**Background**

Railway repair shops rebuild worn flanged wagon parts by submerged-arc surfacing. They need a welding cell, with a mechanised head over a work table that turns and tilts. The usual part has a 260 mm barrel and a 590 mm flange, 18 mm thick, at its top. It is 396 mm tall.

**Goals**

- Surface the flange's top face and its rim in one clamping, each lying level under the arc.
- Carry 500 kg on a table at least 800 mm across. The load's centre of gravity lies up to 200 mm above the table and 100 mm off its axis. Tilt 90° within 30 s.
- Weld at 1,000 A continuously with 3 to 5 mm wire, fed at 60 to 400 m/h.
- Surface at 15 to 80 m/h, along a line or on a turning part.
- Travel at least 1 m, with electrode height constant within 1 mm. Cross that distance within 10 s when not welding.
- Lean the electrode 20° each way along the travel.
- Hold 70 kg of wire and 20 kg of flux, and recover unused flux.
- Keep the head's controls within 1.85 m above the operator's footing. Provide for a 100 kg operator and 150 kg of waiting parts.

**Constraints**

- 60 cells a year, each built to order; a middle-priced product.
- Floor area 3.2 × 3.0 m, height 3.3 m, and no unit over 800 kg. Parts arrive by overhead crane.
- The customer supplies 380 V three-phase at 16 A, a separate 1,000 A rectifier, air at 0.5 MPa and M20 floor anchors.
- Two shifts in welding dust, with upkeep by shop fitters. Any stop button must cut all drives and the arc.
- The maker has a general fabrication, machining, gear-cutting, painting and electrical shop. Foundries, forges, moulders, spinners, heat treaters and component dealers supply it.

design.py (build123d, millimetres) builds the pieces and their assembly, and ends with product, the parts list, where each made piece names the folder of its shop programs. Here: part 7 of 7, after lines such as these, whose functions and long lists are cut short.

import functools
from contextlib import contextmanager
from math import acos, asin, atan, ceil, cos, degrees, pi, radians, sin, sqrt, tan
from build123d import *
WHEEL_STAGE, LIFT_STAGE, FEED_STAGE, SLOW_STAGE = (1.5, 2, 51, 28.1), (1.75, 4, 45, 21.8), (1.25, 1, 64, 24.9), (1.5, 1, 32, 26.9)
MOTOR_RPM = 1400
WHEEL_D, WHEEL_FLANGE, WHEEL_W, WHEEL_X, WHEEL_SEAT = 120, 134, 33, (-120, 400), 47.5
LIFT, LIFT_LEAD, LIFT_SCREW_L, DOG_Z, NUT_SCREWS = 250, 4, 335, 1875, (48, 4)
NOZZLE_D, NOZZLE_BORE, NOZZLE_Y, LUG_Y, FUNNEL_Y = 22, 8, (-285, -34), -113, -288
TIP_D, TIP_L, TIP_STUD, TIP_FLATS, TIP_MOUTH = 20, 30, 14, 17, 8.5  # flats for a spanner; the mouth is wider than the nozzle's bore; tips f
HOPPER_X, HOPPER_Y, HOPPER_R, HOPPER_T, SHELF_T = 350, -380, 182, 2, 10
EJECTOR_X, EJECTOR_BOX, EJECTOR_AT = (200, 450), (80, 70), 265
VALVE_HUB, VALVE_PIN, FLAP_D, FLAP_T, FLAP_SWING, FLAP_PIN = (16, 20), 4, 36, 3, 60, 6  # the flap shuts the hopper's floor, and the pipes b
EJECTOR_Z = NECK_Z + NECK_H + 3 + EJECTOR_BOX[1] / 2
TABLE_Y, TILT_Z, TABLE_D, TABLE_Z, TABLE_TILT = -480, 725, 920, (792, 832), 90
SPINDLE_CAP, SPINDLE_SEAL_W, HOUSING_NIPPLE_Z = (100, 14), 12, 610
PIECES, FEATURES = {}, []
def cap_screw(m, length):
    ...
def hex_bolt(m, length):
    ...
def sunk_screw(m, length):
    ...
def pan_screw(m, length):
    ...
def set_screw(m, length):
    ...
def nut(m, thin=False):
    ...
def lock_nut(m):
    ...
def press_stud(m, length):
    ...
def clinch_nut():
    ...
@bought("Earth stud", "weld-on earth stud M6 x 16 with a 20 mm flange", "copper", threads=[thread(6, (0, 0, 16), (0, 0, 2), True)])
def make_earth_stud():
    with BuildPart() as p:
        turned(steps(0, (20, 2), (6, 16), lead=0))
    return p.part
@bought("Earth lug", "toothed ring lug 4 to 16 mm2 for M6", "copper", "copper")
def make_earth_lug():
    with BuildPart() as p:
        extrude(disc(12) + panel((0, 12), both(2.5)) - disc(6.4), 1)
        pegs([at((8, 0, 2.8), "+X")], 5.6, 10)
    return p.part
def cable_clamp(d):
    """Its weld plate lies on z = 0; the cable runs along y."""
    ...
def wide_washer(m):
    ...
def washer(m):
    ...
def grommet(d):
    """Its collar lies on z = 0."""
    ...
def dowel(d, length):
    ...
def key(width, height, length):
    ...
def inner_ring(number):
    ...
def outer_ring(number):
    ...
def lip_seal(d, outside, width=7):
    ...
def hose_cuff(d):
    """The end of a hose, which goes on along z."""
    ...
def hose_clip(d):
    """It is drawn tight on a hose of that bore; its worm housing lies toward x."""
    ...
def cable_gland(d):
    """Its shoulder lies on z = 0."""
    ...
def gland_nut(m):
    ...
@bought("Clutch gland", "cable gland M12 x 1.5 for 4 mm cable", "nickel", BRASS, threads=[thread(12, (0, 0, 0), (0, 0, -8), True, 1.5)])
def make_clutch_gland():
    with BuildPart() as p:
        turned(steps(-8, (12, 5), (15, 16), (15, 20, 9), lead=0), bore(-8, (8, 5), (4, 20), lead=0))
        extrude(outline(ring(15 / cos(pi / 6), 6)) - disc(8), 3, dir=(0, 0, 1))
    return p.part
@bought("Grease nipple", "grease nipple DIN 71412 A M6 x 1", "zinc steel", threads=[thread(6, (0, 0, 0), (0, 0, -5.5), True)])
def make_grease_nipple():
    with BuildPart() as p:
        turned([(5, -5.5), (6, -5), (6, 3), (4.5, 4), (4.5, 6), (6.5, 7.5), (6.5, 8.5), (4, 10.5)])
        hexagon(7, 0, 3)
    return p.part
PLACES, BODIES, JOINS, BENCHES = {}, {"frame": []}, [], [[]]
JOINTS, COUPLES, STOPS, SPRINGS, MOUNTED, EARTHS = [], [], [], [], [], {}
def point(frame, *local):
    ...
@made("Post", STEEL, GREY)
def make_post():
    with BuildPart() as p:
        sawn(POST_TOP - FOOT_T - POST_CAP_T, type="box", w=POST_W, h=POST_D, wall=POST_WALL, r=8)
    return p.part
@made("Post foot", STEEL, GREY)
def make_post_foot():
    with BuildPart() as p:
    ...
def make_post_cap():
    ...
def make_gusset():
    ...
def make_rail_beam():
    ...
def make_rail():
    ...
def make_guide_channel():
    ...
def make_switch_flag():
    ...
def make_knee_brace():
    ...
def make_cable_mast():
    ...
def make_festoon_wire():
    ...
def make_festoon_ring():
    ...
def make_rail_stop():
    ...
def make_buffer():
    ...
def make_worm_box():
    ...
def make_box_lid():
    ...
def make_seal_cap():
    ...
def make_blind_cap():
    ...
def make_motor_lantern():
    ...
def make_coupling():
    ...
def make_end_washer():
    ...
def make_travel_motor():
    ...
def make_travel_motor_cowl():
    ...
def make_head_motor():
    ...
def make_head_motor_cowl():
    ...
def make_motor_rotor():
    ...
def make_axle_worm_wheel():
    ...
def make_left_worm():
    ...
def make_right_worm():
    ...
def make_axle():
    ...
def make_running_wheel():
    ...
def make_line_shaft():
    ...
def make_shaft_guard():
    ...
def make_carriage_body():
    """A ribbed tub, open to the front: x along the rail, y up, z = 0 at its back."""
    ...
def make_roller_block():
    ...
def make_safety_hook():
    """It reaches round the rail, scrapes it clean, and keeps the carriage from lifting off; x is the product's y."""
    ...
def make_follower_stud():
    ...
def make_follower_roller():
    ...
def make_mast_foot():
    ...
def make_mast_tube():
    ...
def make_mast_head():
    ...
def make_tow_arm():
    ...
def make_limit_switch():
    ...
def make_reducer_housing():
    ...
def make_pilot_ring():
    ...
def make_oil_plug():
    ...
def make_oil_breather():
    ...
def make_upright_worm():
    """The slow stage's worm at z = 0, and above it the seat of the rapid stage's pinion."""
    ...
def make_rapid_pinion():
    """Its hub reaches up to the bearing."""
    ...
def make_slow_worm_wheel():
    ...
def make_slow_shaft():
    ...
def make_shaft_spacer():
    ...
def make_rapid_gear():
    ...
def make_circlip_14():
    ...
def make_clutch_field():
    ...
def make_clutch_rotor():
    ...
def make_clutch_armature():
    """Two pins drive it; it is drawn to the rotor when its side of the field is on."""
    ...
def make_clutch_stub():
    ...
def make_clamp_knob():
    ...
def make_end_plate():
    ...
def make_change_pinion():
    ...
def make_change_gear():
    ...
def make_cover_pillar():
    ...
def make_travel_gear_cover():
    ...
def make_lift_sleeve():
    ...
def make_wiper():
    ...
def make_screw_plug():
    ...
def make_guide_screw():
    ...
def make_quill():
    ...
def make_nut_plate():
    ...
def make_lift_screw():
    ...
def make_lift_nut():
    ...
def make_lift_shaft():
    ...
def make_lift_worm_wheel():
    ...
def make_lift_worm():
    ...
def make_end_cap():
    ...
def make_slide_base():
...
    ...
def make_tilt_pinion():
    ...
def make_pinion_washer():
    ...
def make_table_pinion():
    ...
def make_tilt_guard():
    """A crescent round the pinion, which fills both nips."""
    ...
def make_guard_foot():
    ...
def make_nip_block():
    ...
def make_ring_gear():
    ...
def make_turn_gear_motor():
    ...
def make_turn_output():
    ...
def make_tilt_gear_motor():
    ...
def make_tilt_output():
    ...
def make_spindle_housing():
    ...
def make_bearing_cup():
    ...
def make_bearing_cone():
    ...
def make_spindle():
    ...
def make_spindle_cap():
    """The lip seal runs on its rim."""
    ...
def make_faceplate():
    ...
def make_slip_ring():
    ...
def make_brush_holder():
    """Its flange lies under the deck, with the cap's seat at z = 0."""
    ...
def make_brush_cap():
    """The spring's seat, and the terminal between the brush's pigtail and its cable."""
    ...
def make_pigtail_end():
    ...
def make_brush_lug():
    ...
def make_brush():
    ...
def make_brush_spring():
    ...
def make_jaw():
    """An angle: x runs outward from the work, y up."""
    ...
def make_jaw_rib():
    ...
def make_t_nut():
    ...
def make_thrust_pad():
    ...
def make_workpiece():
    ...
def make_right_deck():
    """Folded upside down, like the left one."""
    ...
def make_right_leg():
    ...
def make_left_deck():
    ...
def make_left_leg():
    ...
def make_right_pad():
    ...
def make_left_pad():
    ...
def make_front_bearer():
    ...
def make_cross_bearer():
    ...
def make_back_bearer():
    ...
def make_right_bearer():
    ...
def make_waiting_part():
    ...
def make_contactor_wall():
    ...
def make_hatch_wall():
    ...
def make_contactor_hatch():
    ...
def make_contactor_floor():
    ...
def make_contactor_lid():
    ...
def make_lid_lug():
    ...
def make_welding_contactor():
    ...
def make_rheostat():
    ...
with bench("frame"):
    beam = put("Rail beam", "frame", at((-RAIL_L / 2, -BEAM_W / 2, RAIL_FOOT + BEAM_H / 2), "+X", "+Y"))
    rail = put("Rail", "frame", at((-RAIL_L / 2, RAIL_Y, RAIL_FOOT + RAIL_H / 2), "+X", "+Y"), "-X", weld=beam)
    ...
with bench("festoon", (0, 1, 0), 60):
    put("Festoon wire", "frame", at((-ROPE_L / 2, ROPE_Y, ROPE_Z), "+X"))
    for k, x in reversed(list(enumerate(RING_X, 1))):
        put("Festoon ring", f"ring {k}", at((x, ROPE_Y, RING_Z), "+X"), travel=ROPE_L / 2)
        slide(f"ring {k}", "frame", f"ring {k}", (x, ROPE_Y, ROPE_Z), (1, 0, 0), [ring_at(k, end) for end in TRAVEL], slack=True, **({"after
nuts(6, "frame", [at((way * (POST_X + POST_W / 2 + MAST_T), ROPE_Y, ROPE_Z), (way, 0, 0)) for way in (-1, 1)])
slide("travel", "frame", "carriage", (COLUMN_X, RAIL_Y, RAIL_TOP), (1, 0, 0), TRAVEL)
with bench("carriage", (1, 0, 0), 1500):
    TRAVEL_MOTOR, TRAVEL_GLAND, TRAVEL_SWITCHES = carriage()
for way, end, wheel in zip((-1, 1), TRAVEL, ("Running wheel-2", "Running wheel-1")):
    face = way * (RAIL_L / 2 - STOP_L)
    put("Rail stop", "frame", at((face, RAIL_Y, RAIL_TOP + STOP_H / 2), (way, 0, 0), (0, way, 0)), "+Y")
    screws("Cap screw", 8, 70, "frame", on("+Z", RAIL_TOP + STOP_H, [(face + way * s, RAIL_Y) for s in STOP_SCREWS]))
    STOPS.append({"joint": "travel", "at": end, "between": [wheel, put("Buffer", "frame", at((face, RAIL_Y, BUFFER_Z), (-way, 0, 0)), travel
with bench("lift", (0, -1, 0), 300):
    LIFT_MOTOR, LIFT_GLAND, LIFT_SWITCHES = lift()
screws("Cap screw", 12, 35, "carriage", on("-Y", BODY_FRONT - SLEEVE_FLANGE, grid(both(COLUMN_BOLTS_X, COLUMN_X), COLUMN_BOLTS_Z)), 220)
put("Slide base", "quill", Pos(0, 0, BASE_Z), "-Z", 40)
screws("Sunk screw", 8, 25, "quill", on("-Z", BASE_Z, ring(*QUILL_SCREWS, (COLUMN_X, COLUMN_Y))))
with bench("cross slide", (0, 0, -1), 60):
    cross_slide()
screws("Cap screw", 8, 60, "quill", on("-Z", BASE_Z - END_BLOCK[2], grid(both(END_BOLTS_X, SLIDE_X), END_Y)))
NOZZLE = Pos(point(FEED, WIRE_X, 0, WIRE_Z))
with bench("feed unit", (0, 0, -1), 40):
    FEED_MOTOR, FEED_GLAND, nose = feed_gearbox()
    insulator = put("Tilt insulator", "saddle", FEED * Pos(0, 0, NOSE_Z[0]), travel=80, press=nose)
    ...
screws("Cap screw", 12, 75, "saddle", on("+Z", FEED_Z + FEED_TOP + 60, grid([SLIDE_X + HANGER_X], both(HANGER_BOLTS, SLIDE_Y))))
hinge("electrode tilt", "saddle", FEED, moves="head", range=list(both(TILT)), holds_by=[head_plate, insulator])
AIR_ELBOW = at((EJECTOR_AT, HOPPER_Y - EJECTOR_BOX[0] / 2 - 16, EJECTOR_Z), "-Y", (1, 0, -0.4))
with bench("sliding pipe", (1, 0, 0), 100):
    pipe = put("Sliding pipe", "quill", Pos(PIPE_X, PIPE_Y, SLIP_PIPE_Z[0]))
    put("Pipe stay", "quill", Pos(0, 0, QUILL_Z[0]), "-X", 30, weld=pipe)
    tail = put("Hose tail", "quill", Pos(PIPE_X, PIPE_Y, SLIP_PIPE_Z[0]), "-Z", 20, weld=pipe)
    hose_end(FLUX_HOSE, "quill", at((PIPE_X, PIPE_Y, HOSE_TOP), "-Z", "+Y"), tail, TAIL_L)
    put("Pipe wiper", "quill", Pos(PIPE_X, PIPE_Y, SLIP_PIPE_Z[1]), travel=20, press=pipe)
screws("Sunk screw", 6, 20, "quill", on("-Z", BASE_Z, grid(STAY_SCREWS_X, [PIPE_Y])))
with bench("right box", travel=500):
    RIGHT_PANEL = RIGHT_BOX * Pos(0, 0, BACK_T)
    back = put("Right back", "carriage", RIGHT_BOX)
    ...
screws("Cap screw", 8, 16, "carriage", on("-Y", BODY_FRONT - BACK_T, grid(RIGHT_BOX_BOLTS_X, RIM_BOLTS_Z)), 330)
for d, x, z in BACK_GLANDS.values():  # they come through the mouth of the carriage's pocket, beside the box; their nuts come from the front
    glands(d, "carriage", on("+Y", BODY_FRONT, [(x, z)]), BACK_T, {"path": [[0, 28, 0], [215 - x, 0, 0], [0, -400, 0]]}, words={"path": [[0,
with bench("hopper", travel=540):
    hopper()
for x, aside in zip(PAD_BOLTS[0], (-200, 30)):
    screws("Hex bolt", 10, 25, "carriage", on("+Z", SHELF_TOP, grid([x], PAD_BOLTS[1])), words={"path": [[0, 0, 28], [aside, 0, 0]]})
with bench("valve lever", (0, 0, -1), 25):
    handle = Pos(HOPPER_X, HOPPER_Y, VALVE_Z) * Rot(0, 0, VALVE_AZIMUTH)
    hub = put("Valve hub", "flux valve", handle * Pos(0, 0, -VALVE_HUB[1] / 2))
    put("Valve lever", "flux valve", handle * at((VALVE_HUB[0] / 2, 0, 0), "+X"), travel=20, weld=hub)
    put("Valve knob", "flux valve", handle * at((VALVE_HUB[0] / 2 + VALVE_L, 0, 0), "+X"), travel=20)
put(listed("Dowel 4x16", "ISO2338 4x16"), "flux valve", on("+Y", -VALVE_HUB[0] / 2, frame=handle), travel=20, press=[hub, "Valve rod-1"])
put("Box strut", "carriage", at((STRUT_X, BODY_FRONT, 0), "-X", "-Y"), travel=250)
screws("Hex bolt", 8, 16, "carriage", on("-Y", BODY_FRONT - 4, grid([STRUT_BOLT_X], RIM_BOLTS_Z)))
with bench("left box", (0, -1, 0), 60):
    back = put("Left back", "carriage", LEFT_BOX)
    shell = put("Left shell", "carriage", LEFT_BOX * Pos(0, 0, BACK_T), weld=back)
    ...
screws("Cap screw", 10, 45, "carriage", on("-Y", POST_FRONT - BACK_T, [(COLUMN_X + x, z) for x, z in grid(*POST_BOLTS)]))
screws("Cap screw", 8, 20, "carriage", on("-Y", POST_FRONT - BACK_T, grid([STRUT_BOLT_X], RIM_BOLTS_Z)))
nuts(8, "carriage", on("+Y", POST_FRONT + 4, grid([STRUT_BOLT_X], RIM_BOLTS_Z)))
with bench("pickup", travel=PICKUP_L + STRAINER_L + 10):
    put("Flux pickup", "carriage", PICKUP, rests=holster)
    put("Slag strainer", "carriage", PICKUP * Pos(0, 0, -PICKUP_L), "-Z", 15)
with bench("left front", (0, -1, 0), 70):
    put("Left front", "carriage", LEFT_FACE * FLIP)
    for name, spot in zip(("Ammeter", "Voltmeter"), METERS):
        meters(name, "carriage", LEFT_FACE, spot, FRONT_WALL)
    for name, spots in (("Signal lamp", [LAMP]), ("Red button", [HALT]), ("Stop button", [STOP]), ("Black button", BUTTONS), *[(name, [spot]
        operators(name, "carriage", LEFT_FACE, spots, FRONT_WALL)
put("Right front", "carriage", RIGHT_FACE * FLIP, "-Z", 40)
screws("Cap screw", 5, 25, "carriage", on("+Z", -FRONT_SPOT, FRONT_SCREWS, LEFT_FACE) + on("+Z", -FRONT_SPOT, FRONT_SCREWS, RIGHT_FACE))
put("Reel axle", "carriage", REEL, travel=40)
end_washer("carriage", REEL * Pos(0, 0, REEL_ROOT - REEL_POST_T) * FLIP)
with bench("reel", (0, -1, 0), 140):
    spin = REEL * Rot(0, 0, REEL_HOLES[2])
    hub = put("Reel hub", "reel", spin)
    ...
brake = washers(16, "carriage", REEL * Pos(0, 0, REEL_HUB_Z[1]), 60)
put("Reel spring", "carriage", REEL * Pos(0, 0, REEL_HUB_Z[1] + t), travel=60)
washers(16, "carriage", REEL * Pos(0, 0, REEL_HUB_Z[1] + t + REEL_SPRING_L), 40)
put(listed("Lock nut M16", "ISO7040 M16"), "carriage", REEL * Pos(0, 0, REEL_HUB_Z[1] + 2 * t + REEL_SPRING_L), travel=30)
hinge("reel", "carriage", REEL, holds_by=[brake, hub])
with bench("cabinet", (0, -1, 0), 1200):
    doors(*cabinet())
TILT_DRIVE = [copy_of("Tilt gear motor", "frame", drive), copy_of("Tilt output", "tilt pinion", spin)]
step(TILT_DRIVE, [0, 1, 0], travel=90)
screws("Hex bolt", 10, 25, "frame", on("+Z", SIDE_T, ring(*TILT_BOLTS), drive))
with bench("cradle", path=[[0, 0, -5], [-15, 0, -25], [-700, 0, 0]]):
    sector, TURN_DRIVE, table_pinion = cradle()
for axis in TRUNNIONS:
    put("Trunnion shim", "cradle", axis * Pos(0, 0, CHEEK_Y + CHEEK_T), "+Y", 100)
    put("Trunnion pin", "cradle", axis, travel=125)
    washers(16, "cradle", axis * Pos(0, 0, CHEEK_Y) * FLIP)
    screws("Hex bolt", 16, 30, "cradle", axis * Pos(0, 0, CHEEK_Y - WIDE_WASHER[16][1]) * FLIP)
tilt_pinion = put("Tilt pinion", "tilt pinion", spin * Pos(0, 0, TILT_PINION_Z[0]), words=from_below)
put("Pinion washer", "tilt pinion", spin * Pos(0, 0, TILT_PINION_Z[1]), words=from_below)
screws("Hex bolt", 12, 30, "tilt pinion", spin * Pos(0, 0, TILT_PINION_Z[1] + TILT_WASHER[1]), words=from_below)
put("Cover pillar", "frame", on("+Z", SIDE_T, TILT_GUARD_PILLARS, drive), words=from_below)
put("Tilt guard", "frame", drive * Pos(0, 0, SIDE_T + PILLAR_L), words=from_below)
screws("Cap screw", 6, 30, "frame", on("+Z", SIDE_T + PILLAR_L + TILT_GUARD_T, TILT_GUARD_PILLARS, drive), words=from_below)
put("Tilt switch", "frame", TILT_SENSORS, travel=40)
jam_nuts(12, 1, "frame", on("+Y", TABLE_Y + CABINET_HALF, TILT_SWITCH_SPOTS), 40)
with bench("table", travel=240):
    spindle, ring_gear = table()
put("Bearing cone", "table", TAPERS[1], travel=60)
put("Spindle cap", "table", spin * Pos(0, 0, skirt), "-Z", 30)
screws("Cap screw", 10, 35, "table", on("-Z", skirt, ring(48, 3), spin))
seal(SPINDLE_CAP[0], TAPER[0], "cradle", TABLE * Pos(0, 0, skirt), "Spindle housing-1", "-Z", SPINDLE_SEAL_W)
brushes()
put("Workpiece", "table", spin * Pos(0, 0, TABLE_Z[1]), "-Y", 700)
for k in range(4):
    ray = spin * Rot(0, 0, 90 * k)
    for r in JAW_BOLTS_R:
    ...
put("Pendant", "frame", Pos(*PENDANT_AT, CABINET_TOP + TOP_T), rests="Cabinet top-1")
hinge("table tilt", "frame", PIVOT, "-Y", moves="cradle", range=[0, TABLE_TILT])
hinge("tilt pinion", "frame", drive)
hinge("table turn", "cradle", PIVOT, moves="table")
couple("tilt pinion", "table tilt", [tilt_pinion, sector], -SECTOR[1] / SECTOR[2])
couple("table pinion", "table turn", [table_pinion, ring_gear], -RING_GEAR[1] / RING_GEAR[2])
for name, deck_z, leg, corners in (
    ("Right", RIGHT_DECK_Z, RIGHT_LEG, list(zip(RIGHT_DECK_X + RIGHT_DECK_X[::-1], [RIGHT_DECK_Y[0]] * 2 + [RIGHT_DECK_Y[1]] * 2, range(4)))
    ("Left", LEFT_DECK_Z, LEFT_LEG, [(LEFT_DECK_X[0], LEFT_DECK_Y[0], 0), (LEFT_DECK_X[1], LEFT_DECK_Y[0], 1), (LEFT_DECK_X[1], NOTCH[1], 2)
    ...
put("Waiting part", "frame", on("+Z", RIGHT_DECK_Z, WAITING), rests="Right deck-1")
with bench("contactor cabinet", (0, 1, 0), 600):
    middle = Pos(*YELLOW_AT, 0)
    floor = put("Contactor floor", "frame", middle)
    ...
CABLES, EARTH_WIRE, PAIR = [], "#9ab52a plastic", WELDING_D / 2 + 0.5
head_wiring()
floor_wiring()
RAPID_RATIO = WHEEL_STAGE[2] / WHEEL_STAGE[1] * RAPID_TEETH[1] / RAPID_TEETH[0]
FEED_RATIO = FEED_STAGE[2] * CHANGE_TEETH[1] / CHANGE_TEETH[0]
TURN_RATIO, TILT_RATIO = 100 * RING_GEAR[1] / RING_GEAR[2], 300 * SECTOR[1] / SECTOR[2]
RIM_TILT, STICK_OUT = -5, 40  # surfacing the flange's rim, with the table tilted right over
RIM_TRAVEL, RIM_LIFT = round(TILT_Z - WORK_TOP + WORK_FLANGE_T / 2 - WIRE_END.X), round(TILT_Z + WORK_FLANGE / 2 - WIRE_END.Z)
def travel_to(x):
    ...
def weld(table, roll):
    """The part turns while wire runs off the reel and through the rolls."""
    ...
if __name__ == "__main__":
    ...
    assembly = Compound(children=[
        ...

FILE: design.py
        *[place * make_post_cap() for place in PLACES["Post cap"]],  # Post cap
        *[place * make_gusset() for place in PLACES["Gusset"]],  # Gusset
        *[place * make_rail_beam() for place in PLACES["Rail beam"]],  # Rail beam
        *[place * make_rail() for place in PLACES["Rail"]],  # Rail
        *[place * make_guide_channel() for place in PLACES["Guide channel"]],  # Guide channel
        *[place * make_switch_flag() for place in PLACES["Switch flag"]],  # Switch flag
        *[place * make_knee_brace() for place in PLACES["Knee brace"]],  # Knee brace
        *[place * make_cable_mast() for place in PLACES["Cable mast"]],  # Cable mast
        *[place * make_festoon_wire() for place in PLACES["Festoon wire"]],  # Festoon wire
        *[place * make_festoon_ring() for place in PLACES["Festoon ring"]],  # Festoon ring
        *[place * make_rail_stop() for place in PLACES["Rail stop"]],  # Rail stop
        *[place * make_buffer() for place in PLACES["Buffer"]],  # Buffer
        *[place * make_worm_box() for place in PLACES["Worm box"]],  # Worm box
        *[place * make_box_lid() for place in PLACES["Box lid"]],  # Box lid
        *[place * make_seal_cap() for place in PLACES["Seal cap"]],  # Seal cap
        *[place * make_blind_cap() for place in PLACES["Blind cap"]],  # Blind cap
        *[place * make_motor_lantern() for place in PLACES["Motor lantern"]],  # Motor lantern
        *[place * make_coupling() for place in PLACES["Coupling"]],  # Coupling
        *[place * make_end_washer() for place in PLACES["End washer"]],  # End washer
        *[place * make_travel_motor() for place in PLACES["Travel motor"]],  # Travel motor
        *[place * make_travel_motor_cowl() for place in PLACES["Travel motor cowl"]],  # Travel motor cowl
        *[place * make_head_motor() for place in PLACES["Head motor"]],  # Head motor
        *[place * make_head_motor_cowl() for place in PLACES["Head motor cowl"]],  # Head motor cowl
        *[place * make_motor_rotor() for place in PLACES["Motor rotor"]],  # Motor rotor
        *[place * make_axle_worm_wheel() for place in PLACES["Axle worm wheel"]],  # Axle worm wheel
        *[place * make_left_worm() for place in PLACES["Left worm"]],  # Left worm
        *[place * make_right_worm() for place in PLACES["Right worm"]],  # Right worm
        *[place * make_axle() for place in PLACES["Axle"]],  # Axle
        *[place * make_running_wheel() for place in PLACES["Running wheel"]],  # Running wheel
        *[place * make_line_shaft() for place in PLACES["Line shaft"]],  # Line shaft
        *[place * make_shaft_guard() for place in PLACES["Shaft guard"]],  # Shaft guard
        *[place * make_carriage_body() for place in PLACES["Carriage body"]],  # Carriage body

        *[place * make_roller_block() for place in PLACES["Roller block"]],  # Roller block
        *[place * make_safety_hook() for place in PLACES["Safety hook"]],  # Safety hook
        *[place * make_follower_stud() for place in PLACES["Follower stud"]],  # Follower stud
        *[place * make_follower_roller() for place in PLACES["Follower roller"]],  # Follower roller
        *[place * make_mast_foot() for place in PLACES["Mast foot"]],  # Mast foot
        *[place * make_mast_tube() for place in PLACES["Mast tube"]],  # Mast tube
        *[place * make_mast_head() for place in PLACES["Mast head"]],  # Mast head
        *[place * make_tow_arm() for place in PLACES["Tow arm"]],  # Tow arm
        *[place * make_limit_switch() for place in PLACES["Limit switch"]],  # Limit switch
        *[place * make_reducer_housing() for place in PLACES["Reducer housing"]],  # Reducer housing
        *[place * make_pilot_ring() for place in PLACES["Pilot ring"]],  # Pilot ring
        *[place * make_oil_plug() for place in PLACES["Oil plug"]],  # Oil plug
        *[place * make_oil_breather() for place in PLACES["Oil breather"]],  # Oil breather
        *[place * make_upright_worm() for place in PLACES["Upright worm"]],  # Upright worm
        *[place * make_rapid_pinion() for place in PLACES["Rapid pinion"]],  # Rapid pinion
        *[place * make_slow_worm_wheel() for place in PLACES["Slow worm wheel"]],  # Slow worm wheel
        *[place * make_slow_shaft() for place in PLACES["Slow shaft"]],  # Slow shaft
        *[place * make_shaft_spacer() for place in PLACES["Shaft spacer"]],  # Shaft spacer
        *[place * make_rapid_gear() for place in PLACES["Rapid gear"]],  # Rapid gear
        *[place * make_circlip_14() for place in PLACES["Circlip 14"]],  # Circlip 14
        *[place * make_clutch_field() for place in PLACES["Clutch field"]],  # Clutch field
        *[place * make_clutch_rotor() for place in PLACES["Clutch rotor"]],  # Clutch rotor
        *[place * make_clutch_armature() for place in PLACES["Clutch armature"]],  # Clutch armature
        *[place * make_clutch_stub() for place in PLACES["Clutch stub"]],  # Clutch stub
        *[place * make_clamp_knob() for place in PLACES["Clamp knob"]],  # Clamp knob
        *[place * make_end_plate() for place in PLACES["End plate"]],  # End plate
        *[place * make_change_pinion() for place in PLACES["Change pinion"]],  # Change pinion
        *[place * make_change_gear() for place in PLACES["Change gear"]],  # Change gear
        *[place * make_cover_pillar() for place in PLACES["Cover pillar"]],  # Cover pillar
        *[place * make_travel_gear_cover() for place in PLACES["Travel gear cover"]],  # Travel gear cover
        *[place * make_lift_sleeve() for place in PLACES["Lift sleeve"]],  # Lift sleeve
        *[place * make_wiper() for place in PLACES["Wiper"]],  # Wiper
        *[place * make_screw_plug() for place in PLACES["Screw plug"]],  # Screw plug
        *[place * make_guide_screw() for place in PLACES["Guide screw"]],  # Guide screw
        *[place * make_quill() for place in PLACES["Quill"]],  # Quill
        *[place * make_nut_plate() for place in PLACES["Nut plate"]],  # Nut plate
        *[place * make_lift_screw() for place in PLACES["Lift screw"]],  # Lift screw
        *[place * make_lift_nut() for place in PLACES["Lift nut"]],  # Lift nut
        *[place * make_lift_shaft() for place in PLACES["Lift shaft"]],  # Lift shaft
        *[place * make_lift_worm_wheel() for place in PLACES["Lift worm wheel"]],  # Lift worm wheel
        *[place * make_lift_worm() for place in PLACES["Lift worm"]],  # Lift worm
        *[place * make_end_cap() for place in PLACES["End cap"]],  # End cap
        *[place * make_slide_base() for place in PLACES["Slide base"]],  # Slide base
        *[place * make_end_block() for place in PLACES["End block"]],  # End block
        *[place * make_guide_rod() for place in PLACES["Guide rod"]],  # Guide rod
        *[place * make_saddle() for place in PLACES["Saddle"]],  # Saddle
        *[place * make_rod_bush() for place in PLACES["Rod bush"]],  # Rod bush
        *[place * make_cross_screw() for place in PLACES["Cross screw"]],  # Cross screw
        *[place * make_cross_nut() for place in PLACES["Cross nut"]],  # Cross nut
        *[place * make_cross_knob() for place in PLACES["Cross knob"]],  # Cross knob
        *[place * make_feed_housing() for place in PLACES["Feed housing"]],  # Feed housing
        *[place * make_feed_worm() for place in PLACES["Feed worm"]],  # Feed worm
        *[place * make_input_shaft() for place in PLACES["Input shaft"]],  # Input shaft
        *[place * make_feed_worm_wheel() for place in PLACES["Feed worm wheel"]],  # Feed worm wheel
        *[place * make_feed_shaft() for place in PLACES["Feed shaft"]],  # Feed shaft
        *[place * make_feed_nose() for place in PLACES["Feed nose"]],  # Feed nose
        *[place * make_feed_end_plate() for place in PLACES["Feed end plate"]],  # Feed end plate
        *[place * make_feed_gear_cover() for place in PLACES["Feed gear cover"]],  # Feed gear cover
        *[place * make_tilt_insulator() for place in PLACES["Tilt insulator"]],  # Tilt insulator
        *[place * make_roll_hub() for place in PLACES["Roll hub"]],  # Roll hub
        *[place * make_roll_insulator() for place in PLACES["Roll insulator"]],  # Roll insulator
        *[place * make_feed_roll() for place in PLACES["Feed roll"]],  # Feed roll
        *[place * make_pressure_roll() for place in PLACES["Pressure roll"]],  # Pressure roll
        *[place * make_roll_pin() for place in PLACES["Roll pin"]],  # Roll pin
        *[place * make_straightening_roll() for place in PLACES["Straightening roll"]],  # Straightening roll
        *[place * make_roll_bush() for place in PLACES["Roll bush"]],  # Roll bush
        *[place * make_shoulder_screw_12() for place in PLACES["Shoulder screw 12"]],  # Shoulder screw 12
        *[place * make_shoulder_screw_16() for place in PLACES["Shoulder screw 16"]],  # Shoulder screw 16
        *[place * make_head_plate() for place in PLACES["Head plate"]],  # Head plate
        *[place * make_straightener_body() for place in PLACES["Straightener body"]],  # Straightener body
        *[place * make_setting_block() for place in PLACES["Setting block"]],  # Setting block
        *[place * make_wire_socket() for place in PLACES["Wire socket"]],  # Wire socket
        *[place * make_sleeve_ferrule() for place in PLACES["Sleeve ferrule"]],  # Sleeve ferrule
        *[place * make_guide_bracket() for place in PLACES["Guide bracket"]],  # Guide bracket
        *[place * make_wire_guide() for place in PLACES["Wire guide"]],  # Wire guide
        *[place * make_wire_eyelet() for place in PLACES["Wire eyelet"]],  # Wire eyelet
        *[place * make_clamp_washer() for place in PLACES["Clamp washer"]],  # Clamp washer
        *[place * make_pressure_lever() for place in PLACES["Pressure lever"]],  # Pressure lever
        *[place * make_lever_spacer() for place in PLACES["Lever spacer"]],  # Lever spacer
        *[place * make_spring_abutment() for place in PLACES["Spring abutment"]],  # Spring abutment
        *[place * make_pressure_spring() for place in PLACES["Pressure spring"]],  # Pressure spring
        *[place * make_spring_seat() for place in PLACES["Spring seat"]],  # Spring seat
        *[place * make_pressure_knob() for place in PLACES["Pressure knob"]],  # Pressure knob
        *[place * make_nozzle_clamp() for place in PLACES["Nozzle clamp"]],  # Nozzle clamp
        *[place * make_nozzle() for place in PLACES["Nozzle"]],  # Nozzle
        *[place * make_contact_tip() for place in PLACES["Contact tip"]],  # Contact tip
        *[place * make_current_block() for place in PLACES["Current block"]],  # Current block
        *[place * make_cable_lug() for place in PLACES["Cable lug"]],  # Cable lug
        *[place * make_flux_funnel() for place in PLACES["Flux funnel"]],  # Flux funnel
        *[place * make_flux_inlet() for place in PLACES["Flux inlet"]],  # Flux inlet
        *[place * make_reel_post() for place in PLACES["Reel post"]],  # Reel post
        *[place * make_reel_axle() for place in PLACES["Reel axle"]],  # Reel axle
        *[place * make_reel_hub() for place in PLACES["Reel hub"]],  # Reel hub
        *[place * make_reel_flange() for place in PLACES["Reel flange"]],  # Reel flange
        *[place * make_reel_spring() for place in PLACES["Reel spring"]],  # Reel spring
        *[place * make_hopper_shelf() for place in PLACES["Hopper shelf"]],  # Hopper shelf
        *[place * make_hopper_cone() for place in PLACES["Hopper cone"]],  # Hopper cone
        *[place * make_hopper_barrel() for place in PLACES["Hopper barrel"]],  # Hopper barrel
        *[place * make_hopper_crown() for place in PLACES["Hopper crown"]],  # Hopper crown
        *[place * make_filler_tube() for place in PLACES["Filler tube"]],  # Filler tube
        *[place * make_suction_spigot() for place in PLACES["Suction spigot"]],  # Suction spigot
        *[place * make_filler_cap() for place in PLACES["Filler cap"]],  # Filler cap
        *[place * make_flux_pickup() for place in PLACES["Flux pickup"]],  # Flux pickup
        *[place * make_slag_strainer() for place in PLACES["Slag strainer"]],  # Slag strainer
        *[place * make_pickup_holster() for place in PLACES["Pickup holster"]],  # Pickup holster
        *[place * make_crown_ring() for place in PLACES["Crown ring"]],  # Crown ring
        *[place * make_filter_bag() for place in PLACES["Filter bag"]],  # Filter bag
        *[place * make_neck_ring() for place in PLACES["Neck ring"]],  # Neck ring
        *[place * make_hopper_neck() for place in PLACES["Hopper neck"]],  # Hopper neck
        *[place * make_neck_lid() for place in PLACES["Neck lid"]],  # Neck lid
        *[place * make_ejector_box() for place in PLACES["Ejector box"]],  # Ejector box
        *[place * make_ejector_end() for place in PLACES["Ejector end"]],  # Ejector end
        *[place * make_suction_end() for place in PLACES["Suction end"]],  # Suction end
        *[place * make_ejector_body() for place in PLACES["Ejector body"]],  # Ejector body
        *[place * make_ejector_nozzle() for place in PLACES["Ejector nozzle"]],  # Ejector nozzle
        *[place * make_ejector_diffuser() for place in PLACES["Ejector diffuser"]],  # Ejector diffuser
        *[place * make_air_elbow() for place in PLACES["Air elbow"]],  # Air elbow
        *[place * make_flux_pipe() for place in PLACES["Flux pipe"]],  # Flux pipe
        *[place * make_sliding_pipe() for place in PLACES["Sliding pipe"]],  # Sliding pipe
        *[place * make_hose_tail() for place in PLACES["Hose tail"]],  # Hose tail
        *[place * make_pipe_wiper() for place in PLACES["Pipe wiper"]],  # Pipe wiper
        *[place * make_flux_conduit() for place in PLACES["Flux conduit"]],  # Flux conduit
        *[place * make_pipe_stay() for place in PLACES["Pipe stay"]],  # Pipe stay
        *[place * make_valve_rod() for place in PLACES["Valve rod"]],  # Valve rod
        *[place * make_valve_hub() for place in PLACES["Valve hub"]],  # Valve hub
        *[place * make_valve_lever() for place in PLACES["Valve lever"]],  # Valve lever
        *[place * make_valve_flap() for place in PLACES["Valve flap"]],  # Valve flap
        *[place * make_valve_spring() for place in PLACES["Valve spring"]],  # Valve spring
        *[place * make_set_collar() for place in PLACES["Set collar"]],  # Set collar
        *[place * make_valve_knob() for place in PLACES["Valve knob"]],  # Valve knob
        *[place * make_left_shell() for place in PLACES["Left shell"]],  # Left shell
        *[place * make_right_shell() for place in PLACES["Right shell"]],  # Right shell
        *[place * make_right_hood() for place in PLACES["Right hood"]],  # Right hood
        *[place * make_corner_lug() for place in PLACES["Corner lug"]],  # Corner lug
        *[place * make_left_back() for place in PLACES["Left back"]],  # Left back
        *[place * make_right_back() for place in PLACES["Right back"]],  # Right back
        *[place * make_box_strut() for place in PLACES["Box strut"]],  # Box strut
        *[place * make_left_front() for place in PLACES["Left front"]],  # Left front
        *[place * make_right_front() for place in PLACES["Right front"]],  # Right front
        *[place * make_ammeter() for place in PLACES["Ammeter"]],  # Ammeter
        *[place * make_voltmeter() for place in PLACES["Voltmeter"]],  # Voltmeter
        *[place * make_black_button() for place in PLACES["Black button"]],  # Black button
        *[place * make_red_button() for place in PLACES["Red button"]],  # Red button
        *[place * make_inch_selector() for place in PLACES["Inch selector"]],  # Inch selector
        *[place * make_travel_selector() for place in PLACES["Travel selector"]],  # Travel selector
        *[place * make_rapid_selector() for place in PLACES["Rapid selector"]],  # Rapid selector
        *[place * make_air_selector() for place in PLACES["Air selector"]],  # Air selector
        *[place * make_stop_button() for place in PLACES["Stop button"]],  # Stop button
        *[place * make_signal_lamp() for place in PLACES["Signal lamp"]],  # Signal lamp
        *[place * make_ring_nut() for place in PLACES["Ring nut"]],  # Ring nut
        *[place * make_motor_starter() for place in PLACES["Motor starter"]],  # Motor starter
        *[place * make_shunt() for place in PLACES["Shunt"]],  # Shunt
        *[place * make_terminal_strip() for place in PLACES["Terminal strip"]],  # Terminal strip
        *[place * make_relay_board() for place in PLACES["Relay board"]],  # Relay board
        *[place * make_board_standoff() for place in PLACES["Board standoff"]],  # Board standoff
        *[place * make_near_side_plate() for place in PLACES["Near side plate"]],  # Near side plate
        *[place * make_far_side_plate() for place in PLACES["Far side plate"]],  # Far side plate
        *[place * make_tilt_stop() for place in PLACES["Tilt stop"]],  # Tilt stop
        *[place * make_edge_bar() for place in PLACES["Edge bar"]],  # Edge bar
        *[place * make_boss_rib() for place in PLACES["Boss rib"]],  # Boss rib
        *[place * make_trunnion_boss() for place in PLACES["Trunnion boss"]],  # Trunnion boss
        *[place * make_trunnion_bush() for place in PLACES["Trunnion bush"]],  # Trunnion bush
        *[place * make_trunnion_shim() for place in PLACES["Trunnion shim"]],  # Trunnion shim
        *[place * make_grease_cup() for place in PLACES["Grease cup"]],  # Grease cup
        *[place * make_skid() for place in PLACES["Skid"]],  # Skid
        *[place * make_anchor_lug() for place in PLACES["Anchor lug"]],  # Anchor lug
        *[place * make_cross_member() for place in PLACES["Cross member"]],  # Cross member
        *[place * make_cabinet_floor() for place in PLACES["Cabinet floor"]],  # Cabinet floor
        *[place * make_partition() for place in PLACES["Partition"]],  # Partition
        *[place * make_door_frame() for place in PLACES["Door frame"]],  # Door frame
        *[place * make_door_stop() for place in PLACES["Door stop"]],  # Door stop
        *[place * make_door_magnet() for place in PLACES["Door magnet"]],  # Door magnet
        *[place * make_cabinet_top() for place in PLACES["Cabinet top"]],  # Cabinet top
        *[place * make_left_door() for place in PLACES["Left door"]],  # Left door
        *[place * make_right_door() for place in PLACES["Right door"]],  # Right door
        *[place * make_door_lock() for place in PLACES["Door lock"]],  # Door lock
        *[place * make_door_handle() for place in PLACES["Door handle"]],  # Door handle
        *[place * make_lock_bar() for place in PLACES["Lock bar"]],  # Lock bar
        *[place * make_lock_keeper() for place in PLACES["Lock keeper"]],  # Lock keeper
        *[place * make_door_strip() for place in PLACES["Door strip"]],  # Door strip
        *[place * make_hinge_pin() for place in PLACES["Hinge pin"]],  # Hinge pin
        *[place * make_hinge_eye() for place in PLACES["Hinge eye"]],  # Hinge eye
        *[place * make_speed_meter() for place in PLACES["Speed meter"]],  # Speed meter
        *[place * make_meter_ring() for place in PLACES["Meter ring"]],  # Meter ring
        *[place * make_mains_switch() for place in PLACES["Mains switch"]],  # Mains switch
        *[place * make_name_plate() for place in PLACES["Name plate"]],  # Name plate
        *[place * make_data_plate() for place in PLACES["Data plate"]],  # Data plate
        *[place * make_inverter() for place in PLACES["Inverter"]],  # Inverter
        *[place * make_transformer() for place in PLACES["Transformer"]],  # Transformer
        *[place * make_breaker() for place in PLACES["Breaker"]],  # Breaker
        *[place * make_fuse_block() for place in PLACES["Fuse block"]],  # Fuse block
        *[place * make_earth_relay() for place in PLACES["Earth relay"]],  # Earth relay
        *[place * make_safety_relay() for place in PLACES["Safety relay"]],  # Safety relay
        *[place * make_air_valve() for place in PLACES["Air valve"]],  # Air valve
        *[place * make_tilt_switch() for place in PLACES["Tilt switch"]],  # Tilt switch
        *[place * make_pendant() for place in PLACES["Pendant"]],  # Pendant
        *[place * make_trunnion_pin() for place in PLACES["Trunnion pin"]],  # Trunnion pin
        *[place * make_near_cheek() for place in PLACES["Near cheek"]],  # Near cheek
        *[place * make_far_cheek() for place in PLACES["Far cheek"]],  # Far cheek
        *[place * make_cradle_deck() for place in PLACES["Cradle deck"]],  # Cradle deck
        *[place * make_cradle_wall() for place in PLACES["Cradle wall"]],  # Cradle wall
        *[place * make_tilt_sector() for place in PLACES["Tilt sector"]],  # Tilt sector
        *[place * make_tilt_pinion() for place in PLACES["Tilt pinion"]],  # Tilt pinion
        *[place * make_pinion_washer() for place in PLACES["Pinion washer"]],  # Pinion washer
        *[place * make_table_pinion() for place in PLACES["Table pinion"]],  # Table pinion
        *[place * make_tilt_guard() for place in PLACES["Tilt guard"]],  # Tilt guard
        *[place * make_guard_foot() for place in PLACES["Guard foot"]],  # Guard foot
        *[place * make_nip_block() for place in PLACES["Nip block"]],  # Nip block
        *[place * make_ring_gear() for place in PLACES["Ring gear"]],  # Ring gear
        *[place * make_turn_gear_motor() for place in PLACES["Turn gear motor"]],  # Turn gear motor
        *[place * make_turn_output() for place in PLACES["Turn output"]],  # Turn output
        *[place * make_tilt_gear_motor() for place in PLACES["Tilt gear motor"]],  # Tilt gear motor
        *[place * make_tilt_output() for place in PLACES["Tilt output"]],  # Tilt output
        *[place * make_spindle_housing() for place in PLACES["Spindle housing"]],  # Spindle housing
        *[place * make_bearing_cup() for place in PLACES["Bearing cup"]],  # Bearing cup
        *[place * make_bearing_cone() for place in PLACES["Bearing cone"]],  # Bearing cone
        *[place * make_spindle() for place in PLACES["Spindle"]],  # Spindle
        *[place * make_spindle_cap() for place in PLACES["Spindle cap"]],  # Spindle cap
        *[place * make_faceplate() for place in PLACES["Faceplate"]],  # Faceplate
        *[place * make_slip_ring() for place in PLACES["Slip ring"]],  # Slip ring
        *[place * make_brush_holder() for place in PLACES["Brush holder"]],  # Brush holder
        *[place * make_brush_cap() for place in PLACES["Brush cap"]],  # Brush cap
        *[place * make_pigtail_end() for place in PLACES["Pigtail end"]],  # Pigtail end
        *[place * make_brush_lug() for place in PLACES["Brush lug"]],  # Brush lug
        *[place * make_brush() for place in PLACES["Brush"]],  # Brush
        *[place * make_brush_spring() for place in PLACES["Brush spring"]],  # Brush spring
        *[place * make_jaw() for place in PLACES["Jaw"]],  # Jaw
        *[place * make_jaw_rib() for place in PLACES["Jaw rib"]],  # Jaw rib
        *[place * make_t_nut() for place in PLACES["T-nut"]],  # T-nut
        *[place * make_thrust_pad() for place in PLACES["Thrust pad"]],  # Thrust pad
        *[place * make_workpiece() for place in PLACES["Workpiece"]],  # Workpiece
        *[place * make_right_deck() for place in PLACES["Right deck"]],  # Right deck
        *[place * make_right_leg() for place in PLACES["Right leg"]],  # Right leg
        *[place * make_left_deck() for place in PLACES["Left deck"]],  # Left deck
        *[place * make_left_leg() for place in PLACES["Left leg"]],  # Left leg
        *[place * make_right_pad() for place in PLACES["Right pad"]],  # Right pad
        *[place * make_left_pad() for place in PLACES["Left pad"]],  # Left pad
        *[place * make_front_bearer() for place in PLACES["Front bearer"]],  # Front bearer
        *[place * make_cross_bearer() for place in PLACES["Cross bearer"]],  # Cross bearer
        *[place * make_back_bearer() for place in PLACES["Back bearer"]],  # Back bearer
        *[place * make_right_bearer() for place in PLACES["Right bearer"]],  # Right bearer
        *[place * make_waiting_part() for place in PLACES["Waiting part"]],  # Waiting part
        *[place * make_contactor_wall() for place in PLACES["Contactor wall"]],  # Contactor wall
        *[place * make_hatch_wall() for place in PLACES["Hatch wall"]],  # Hatch wall
        *[place * make_contactor_hatch() for place in PLACES["Contactor hatch"]],  # Contactor hatch
        *[place * make_contactor_floor() for place in PLACES["Contactor floor"]],  # Contactor floor
        *[place * make_contactor_lid() for place in PLACES["Contactor lid"]],  # Contactor lid
        *[place * make_lid_lug() for place in PLACES["Lid lug"]],  # Lid lug
        *[place * make_welding_contactor() for place in PLACES["Welding contactor"]],  # Welding contactor
        *[place * make_rheostat() for place in PLACES["Rheostat"]],  # Rheostat
        *[place * inner_ring(6200) for place in PLACES["Bearing 6200 inner"]],  # Bearing 6200 inner
        *[place * outer_ring(6200) for place in PLACES["Bearing 6200 outer"]],  # Bearing 6200 outer
        *[place * inner_ring(6202) for place in PLACES["Bearing 6202 inner"]],  # Bearing 6202 inner
        *[place * outer_ring(6202) for place in PLACES["Bearing 6202 outer"]],  # Bearing 6202 outer
        *[place * inner_ring(6205) for place in PLACES["Bearing 6205 inner"]],  # Bearing 6205 inner
        *[place * outer_ring(6205) for place in PLACES["Bearing 6205 outer"]],  # Bearing 6205 outer
        *[place * cable_clamp(10) for place in PLACES["Cable clamp 10"]],  # Cable clamp 10
        *[place * cable_clamp(36) for place in PLACES["Cable clamp 36"]],  # Cable clamp 36
        *[place * cable_clamp(54) for place in PLACES["Cable clamp 54"]],  # Cable clamp 54
        *[place * cable_gland(10) for place in PLACES["Cable gland 10"]],  # Cable gland 10
        *[place * cable_gland(14) for place in PLACES["Cable gland 14"]],  # Cable gland 14
        *[place * cable_gland(16) for place in PLACES["Cable gland 16"]],  # Cable gland 16
        *[place * cable_gland(18) for place in PLACES["Cable gland 18"]],  # Cable gland 18
        *[place * cable_gland(23) for place in PLACES["Cable gland 23"]],  # Cable gland 23
        *[place * cable_gland(4) for place in PLACES["Cable gland 4"]],  # Cable gland 4
        *[place * cable_gland(7) for place in PLACES["Cable gland 7"]],  # Cable gland 7
        *[place * cap_screw(10, 35) for place in PLACES["Cap screw M10x35"]],  # Cap screw M10x35
        *[place * cap_screw(10, 40) for place in PLACES["Cap screw M10x40"]],  # Cap screw M10x40
        *[place * cap_screw(10, 45) for place in PLACES["Cap screw M10x45"]],  # Cap screw M10x45
        *[place * cap_screw(12, 35) for place in PLACES["Cap screw M12x35"]],  # Cap screw M12x35
        *[place * cap_screw(12, 40) for place in PLACES["Cap screw M12x40"]],  # Cap screw M12x40
        *[place * cap_screw(12, 75) for place in PLACES["Cap screw M12x75"]],  # Cap screw M12x75
        *[place * cap_screw(16, 20) for place in PLACES["Cap screw M16x20"]],  # Cap screw M16x20
        *[place * cap_screw(5, 10) for place in PLACES["Cap screw M5x10"]],  # Cap screw M5x10
        *[place * cap_screw(5, 12) for place in PLACES["Cap screw M5x12"]],  # Cap screw M5x12
        *[place * cap_screw(5, 16) for place in PLACES["Cap screw M5x16"]],  # Cap screw M5x16
        *[place * cap_screw(5, 25) for place in PLACES["Cap screw M5x25"]],  # Cap screw M5x25
        *[place * cap_screw(6, 12) for place in PLACES["Cap screw M6x12"]],  # Cap screw M6x12
        *[place * cap_screw(6, 16) for place in PLACES["Cap screw M6x16"]],  # Cap screw M6x16
        *[place * cap_screw(6, 20) for place in PLACES["Cap screw M6x20"]],  # Cap screw M6x20
        *[place * cap_screw(6, 25) for place in PLACES["Cap screw M6x25"]],  # Cap screw M6x25
        *[place * cap_screw(6, 30) for place in PLACES["Cap screw M6x30"]],  # Cap screw M6x30
        *[place * cap_screw(6, 35) for place in PLACES["Cap screw M6x35"]],  # Cap screw M6x35
        *[place * cap_screw(6, 60) for place in PLACES["Cap screw M6x60"]],  # Cap screw M6x60
        *[place * cap_screw(8, 16) for place in PLACES["Cap screw M8x16"]],  # Cap screw M8x16
        *[place * cap_screw(8, 20) for place in PLACES["Cap screw M8x20"]],  # Cap screw M8x20
        *[place * cap_screw(8, 35) for place in PLACES["Cap screw M8x35"]],  # Cap screw M8x35
        *[place * cap_screw(8, 40) for place in PLACES["Cap screw M8x40"]],  # Cap screw M8x40
        *[place * cap_screw(8, 45) for place in PLACES["Cap screw M8x45"]],  # Cap screw M8x45
        *[place * cap_screw(8, 60) for place in PLACES["Cap screw M8x60"]],  # Cap screw M8x60
        *[place * cap_screw(8, 70) for place in PLACES["Cap screw M8x70"]],  # Cap screw M8x70
        *[place * cap_screw(8, 90) for place in PLACES["Cap screw M8x90"]],  # Cap screw M8x90
        *[place * clinch_nut() for place in PLACES["Clinch nut M6"]],  # Clinch nut M6
        *[place * dowel(4, 16) for place in PLACES["Dowel 4x16"]],  # Dowel 4x16
        *[place * dowel(4, 28) for place in PLACES["Dowel 4x28"]],  # Dowel 4x28
        *[place * dowel(5, 14) for place in PLACES["Dowel 5x14"]],  # Dowel 5x14
        *[place * dowel(6, 12) for place in PLACES["Dowel 6x12"]],  # Dowel 6x12
        *[place * dowel(6, 20) for place in PLACES["Dowel 6x20"]],  # Dowel 6x20
        *[place * dowel(6, 32) for place in PLACES["Dowel 6x32"]],  # Dowel 6x32
        *[place * dowel(8, 30) for place in PLACES["Dowel 8x30"]],  # Dowel 8x30
        *[place * gland_nut(12) for place in PLACES["Gland nut M12"]],  # Gland nut M12

        *[place * gland_nut(16) for place in PLACES["Gland nut M16"]],  # Gland nut M16
        *[place * gland_nut(20) for place in PLACES["Gland nut M20"]],  # Gland nut M20
        *[place * gland_nut(25) for place in PLACES["Gland nut M25"]],  # Gland nut M25
        *[place * gland_nut(32) for place in PLACES["Gland nut M32"]],  # Gland nut M32
        *[place * grommet(22) for place in PLACES["Grommet 22"]],  # Grommet 22
        *[place * grommet(30) for place in PLACES["Grommet 30"]],  # Grommet 30
        *[place * grommet(36) for place in PLACES["Grommet 36"]],  # Grommet 36
        *[place * grommet(60) for place in PLACES["Grommet 60"]],  # Grommet 60
        *[place * hex_bolt(10, 25) for place in PLACES["Hex bolt M10x25"]],  # Hex bolt M10x25
        *[place * hex_bolt(12, 30) for place in PLACES["Hex bolt M12x30"]],  # Hex bolt M12x30
        *[place * hex_bolt(16, 30) for place in PLACES["Hex bolt M16x30"]],  # Hex bolt M16x30
        *[place * hex_bolt(16, 40) for place in PLACES["Hex bolt M16x40"]],  # Hex bolt M16x40
        *[place * hex_bolt(16, 55) for place in PLACES["Hex bolt M16x55"]],  # Hex bolt M16x55
        *[place * hex_bolt(16, 65) for place in PLACES["Hex bolt M16x65"]],  # Hex bolt M16x65
        *[place * hex_bolt(8, 16) for place in PLACES["Hex bolt M8x16"]],  # Hex bolt M8x16
        *[place * hex_bolt(8, 30) for place in PLACES["Hex bolt M8x30"]],  # Hex bolt M8x30
        *[place * hose_clip(25) for place in PLACES["Hose clip 33"]],  # Hose clip 33
        *[place * hose_clip(32) for place in PLACES["Hose clip 40"]],  # Hose clip 40
        *[place * hose_cuff(25) for place in PLACES["Hose cuff 25"]],  # Hose cuff 25
        *[place * hose_cuff(32) for place in PLACES["Hose cuff 32"]],  # Hose cuff 32
        *[place * key(4, 4, 14) for place in PLACES["Key 4x4x14"]],  # Key 4x4x14
        *[place * key(4, 4, 20) for place in PLACES["Key 4x4x20"]],  # Key 4x4x20
        *[place * key(5, 5, 20) for place in PLACES["Key 5x5x20"]],  # Key 5x5x20
        *[place * key(5, 5, 22) for place in PLACES["Key 5x5x22"]],  # Key 5x5x22
        *[place * key(8, 7, 28) for place in PLACES["Key 8x7x28"]],  # Key 8x7x28
        *[place * lip_seal(100, 125, SPINDLE_SEAL_W) for place in PLACES["Lip seal 100x125"]],  # Lip seal 100x125
        *[place * lip_seal(15, 26) for place in PLACES["Lip seal 15x26"]],  # Lip seal 15x26
        *[place * lip_seal(20, 30) for place in PLACES["Lip seal 20x30"]],  # Lip seal 20x30
        *[place * lip_seal(30, 42) for place in PLACES["Lip seal 30x42"]],  # Lip seal 30x42
        *[place * lock_nut(16) for place in PLACES["Lock nut M16"]],  # Lock nut M16
        *[place * nut(16) for place in PLACES["Nut M16"]],  # Nut M16
        *[place * nut(20) for place in PLACES["Nut M20x1.5"]],  # Nut M20x1.5
        *[place * nut(4) for place in PLACES["Nut M4"]],  # Nut M4
        *[place * nut(6) for place in PLACES["Nut M6"]],  # Nut M6
        *[place * nut(8) for place in PLACES["Nut M8"]],  # Nut M8
        *[place * pan_screw(3, 10) for place in PLACES["Pan screw M3x10"]],  # Pan screw M3x10
        *[place * pan_screw(3, 6) for place in PLACES["Pan screw M3x6"]],  # Pan screw M3x6
        *[place * pan_screw(4, 10) for place in PLACES["Pan screw M4x10"]],  # Pan screw M4x10
        *[place * pan_screw(6, 12) for place in PLACES["Pan screw M6x12"]],  # Pan screw M6x12
        *[place * press_stud(4, 12) for place in PLACES["Press stud M4x12"]],  # Press stud M4x12
        *[place * set_screw(5, 6) for place in PLACES["Set screw M5x6"]],  # Set screw M5x6
        *[place * set_screw(6, 10) for place in PLACES["Set screw M6x10"]],  # Set screw M6x10
        *[place * set_screw(6, 45) for place in PLACES["Set screw M6x45"]],  # Set screw M6x45
        *[place * set_screw(6, 8) for place in PLACES["Set screw M6x8"]],  # Set screw M6x8
        *[place * sunk_screw(10, 30) for place in PLACES["Sunk screw M10x30"]],  # Sunk screw M10x30
        *[place * sunk_screw(12, 60) for place in PLACES["Sunk screw M12x60"]],  # Sunk screw M12x60
        *[place * sunk_screw(6, 16) for place in PLACES["Sunk screw M6x16"]],  # Sunk screw M6x16
        *[place * sunk_screw(6, 20) for place in PLACES["Sunk screw M6x20"]],  # Sunk screw M6x20
        *[place * sunk_screw(6, 25) for place in PLACES["Sunk screw M6x25"]],  # Sunk screw M6x25
        *[place * sunk_screw(8, 20) for place in PLACES["Sunk screw M8x20"]],  # Sunk screw M8x20
        *[place * sunk_screw(8, 25) for place in PLACES["Sunk screw M8x25"]],  # Sunk screw M8x25
        *[place * nut(12, thin=True) for place in PLACES["Thin nut M12x1"]],  # Thin nut M12x1
        *[place * nut(16, thin=True) for place in PLACES["Thin nut M16"]],  # Thin nut M16
        *[place * nut(20, thin=True) for place in PLACES["Thin nut M20x1.5"]],  # Thin nut M20x1.5
        *[place * washer(10) for place in PLACES["Washer M10"]],  # Washer M10
        *[place * washer(6) for place in PLACES["Washer M6"]],  # Washer M6
        *[place * washer(8) for place in PLACES["Washer M8"]],  # Washer M8
        *[place * wide_washer(16) for place in PLACES["Wide washer M16"]],  # Wide washer M16
        *[place * wide_washer(5) for place in PLACES["Wide washer M5"]],  # Wide washer M5
        *[place * wide_washer(6) for place in PLACES["Wide washer M6"]],  # Wide washer M6
    ])

    product = {
        "name": "A-1416 submerged-arc surfacing cell",
        "yearly": 60,

        "pieces": {name: entry for name, entry in PIECES.items() if name in PLACES},
        "bodies": BODIES,
        "joins": JOINS,
        "joints": JOINTS,
        "stops": STOPS,
        "couples": COUPLES,
        "springs": SPRINGS,
        "drives": [
            {"joint": "travel", "by": TRAVEL_MOTOR, "rated": 500, "peak": 800, "speed": round(MOTOR_RPM / 60 / RAPID_RATIO * pi * WHEEL_D)},  # the wheels' grip; rapid speed
            {"joint": "lift", "by": LIFT_MOTOR, "rated": 3000, "peak": 6000, "speed": round(MOTOR_RPM / 60 * LIFT_STAGE[1] / LIFT_STAGE[2] * LIFT_LEAD, 1)},
            {"joint": "feed", "by": FEED_MOTOR, "rated": 12, "peak": 30, "speed": round(6 * MOTOR_RPM / FEED_RATIO)},  # the rolls' grip
            {"joint": "table turn", "by": TURN_DRIVE, "rated": 780, "peak": 900, "speed": round(6 * MOTOR_RPM / TURN_RATIO)},
            {"joint": "table tilt", "by": TILT_DRIVE, "rated": 3000, "peak": 3800, "speed": round(6 * MOTOR_RPM / TILT_RATIO, 1)},
        ],
        "tools": [
            {"on": "Contact tip-1", "at": point(NOZZLE, 0, 0, NOZZLE_Y[0] - TIP_L), "payload_kg": 5},
            {"on": "Faceplate-1", "at": [0, TABLE_Y, TABLE_Z[1] + 200], "payload_kg": 500},
        ],
        # Rail 1: mains, 3 x 380 V 16 A and earth, through the cam switch, the breaker and its two line contactors in series to the terminal strip in the locked cabinet.
        #   Table turn motor, 1.6 A: inverter, 4 x 1.5 mm2 through the partition. Table tilt motor, 1.6 A: reversing starter in the cabinet, 4 x 1.5 mm2.
        #   Travel, lift and feed motors, 0.8 A each: 19 x 1.5 mm2 over the festoon, a reversing starter each in the right box, 4 x 1 mm2 to the motor.
        #   Cabinet, doors, post, contactor cabinet and both boxes have an earth stud each, with 4 mm2 from the terminal strips; each motor has its earth core.
        #   The head's earth is 16 mm2 over the festoon, through the earth relay: stray welding current in it drops the line and welding contactors.
        # Rail 2: 24 V 6 A from the control transformer, which hangs before the line contactors with 2 x 1 A before it and 6 A behind it in the fuse block,
        #   over the same festoon cable to the relay board's fuse, T4A. Four black buttons (left, right, up, down) each pull a relay through their limit switch.
        #   The fifth latches the weld relay, which pulls the feed starter and the arc relay, and runs the carriage the way that the travel selector says;
        #   the red button or either travel limit lets it go. The arc relay pulls the welding contactor, lights the lamp, and falls 0.5 s late, to burn the wire back.
        #   Only while it is off do the left and right buttons work, the inch selector run the cold wire down or up, and the rapid selector change the
        #   clutch, 0.4 A, from its slow side to its rapid one. The air selector opens the air valve. The pendant turns the table, and tilts it while the tilt
        #   switch of that way sees the sector. Each stop button opens both channels of the
        #   safety relay. That drops the two line contactors, and the 24 V of all relays, starters and the welding contactor; it pulls in again only when
        #   the mirror contacts show both line contactors open. Its fourth contact lies on the terminal strip, free for the rectifier.
        #   The slow stage, the lift screw and the positioner's worms lock themselves: there are no brakes or encoders, and no fans but the motors' own.
        # Rail 3: welding current, 30 to 44 V (75 V idle), 1,000 A, from a rectifier that stands apart: contactor, 2 x 150 mm2 over the festoon, shunt,
        #   nozzle, arc, faceplate, slip ring, four brushes with pigtail, cap and 70 mm2 each, the contactor's second pole. For thin wire, up to 315 A, the
        #   contactor's link, behind the hatch, puts the rheostat in series. The meters read shunt and nozzle. Guide, sleeve and roll head insulate the wire.
        # Air, 0.5 MPa: the solenoid valve on the positioner's back, and a hose over the festoon to the ejector.
        # Leads that run together are drawn as one cable, and their lugs and ferrules are left off
        "cables": CABLES,
        "order": BENCHES[0],
        "show": [
            {"move": {**travel_to(40), "lift": -20, "flux valve": FLAP_SWING}, "seconds": 0.6},
            {"move": weld(360, 720), "seconds": 1.4, "steady": True},
            {"move": {**travel_to(400), "lift": 0}, "seconds": 0.7},
            {"move": {"table tilt": TABLE_TILT, "cross": TABLE_Y - NOZZLE.position.Y}, "seconds": 1},
            {"move": travel_to(RIM_TRAVEL), "seconds": 1},
            {"move": {"lift": RIM_LIFT, "electrode tilt": RIM_TILT}, "seconds": 0.5},
            {"move": weld(720, 1440), "seconds": 1.3, "steady": True},
        ],
        "carries": [{"on": ["Faceplate-1"], "newtons": 5000}, {"on": ["Reel hub-1"], "newtons": 800}, {"on": ["Hopper cone-1"], "newtons": 350},
                    {"on": ["Right deck-1"], "newtons": 2600}, {"on": ["Left deck-1"], "newtons": 1200}],
        "tolerances": {"together": [["Faceplate", "Ring gear"]]},  # the ring is trued and screwed down; the reamer then goes through its dowel holes into the faceplate
        "spec": {
            "grams": 1_300_000,
            "volts": 380,
            "flows": [{"of": "air", "bar": 5, "in": point(AIR_ELBOW, 38, 0, 14), "out": [EJECTOR_AT, HOPPER_Y + EJECTOR_BOX[0] / 2 + 15, EJECTOR_Z], "bore": 3}],
        },
        "stands": False,
        "mounted": MOUNTED,
    }
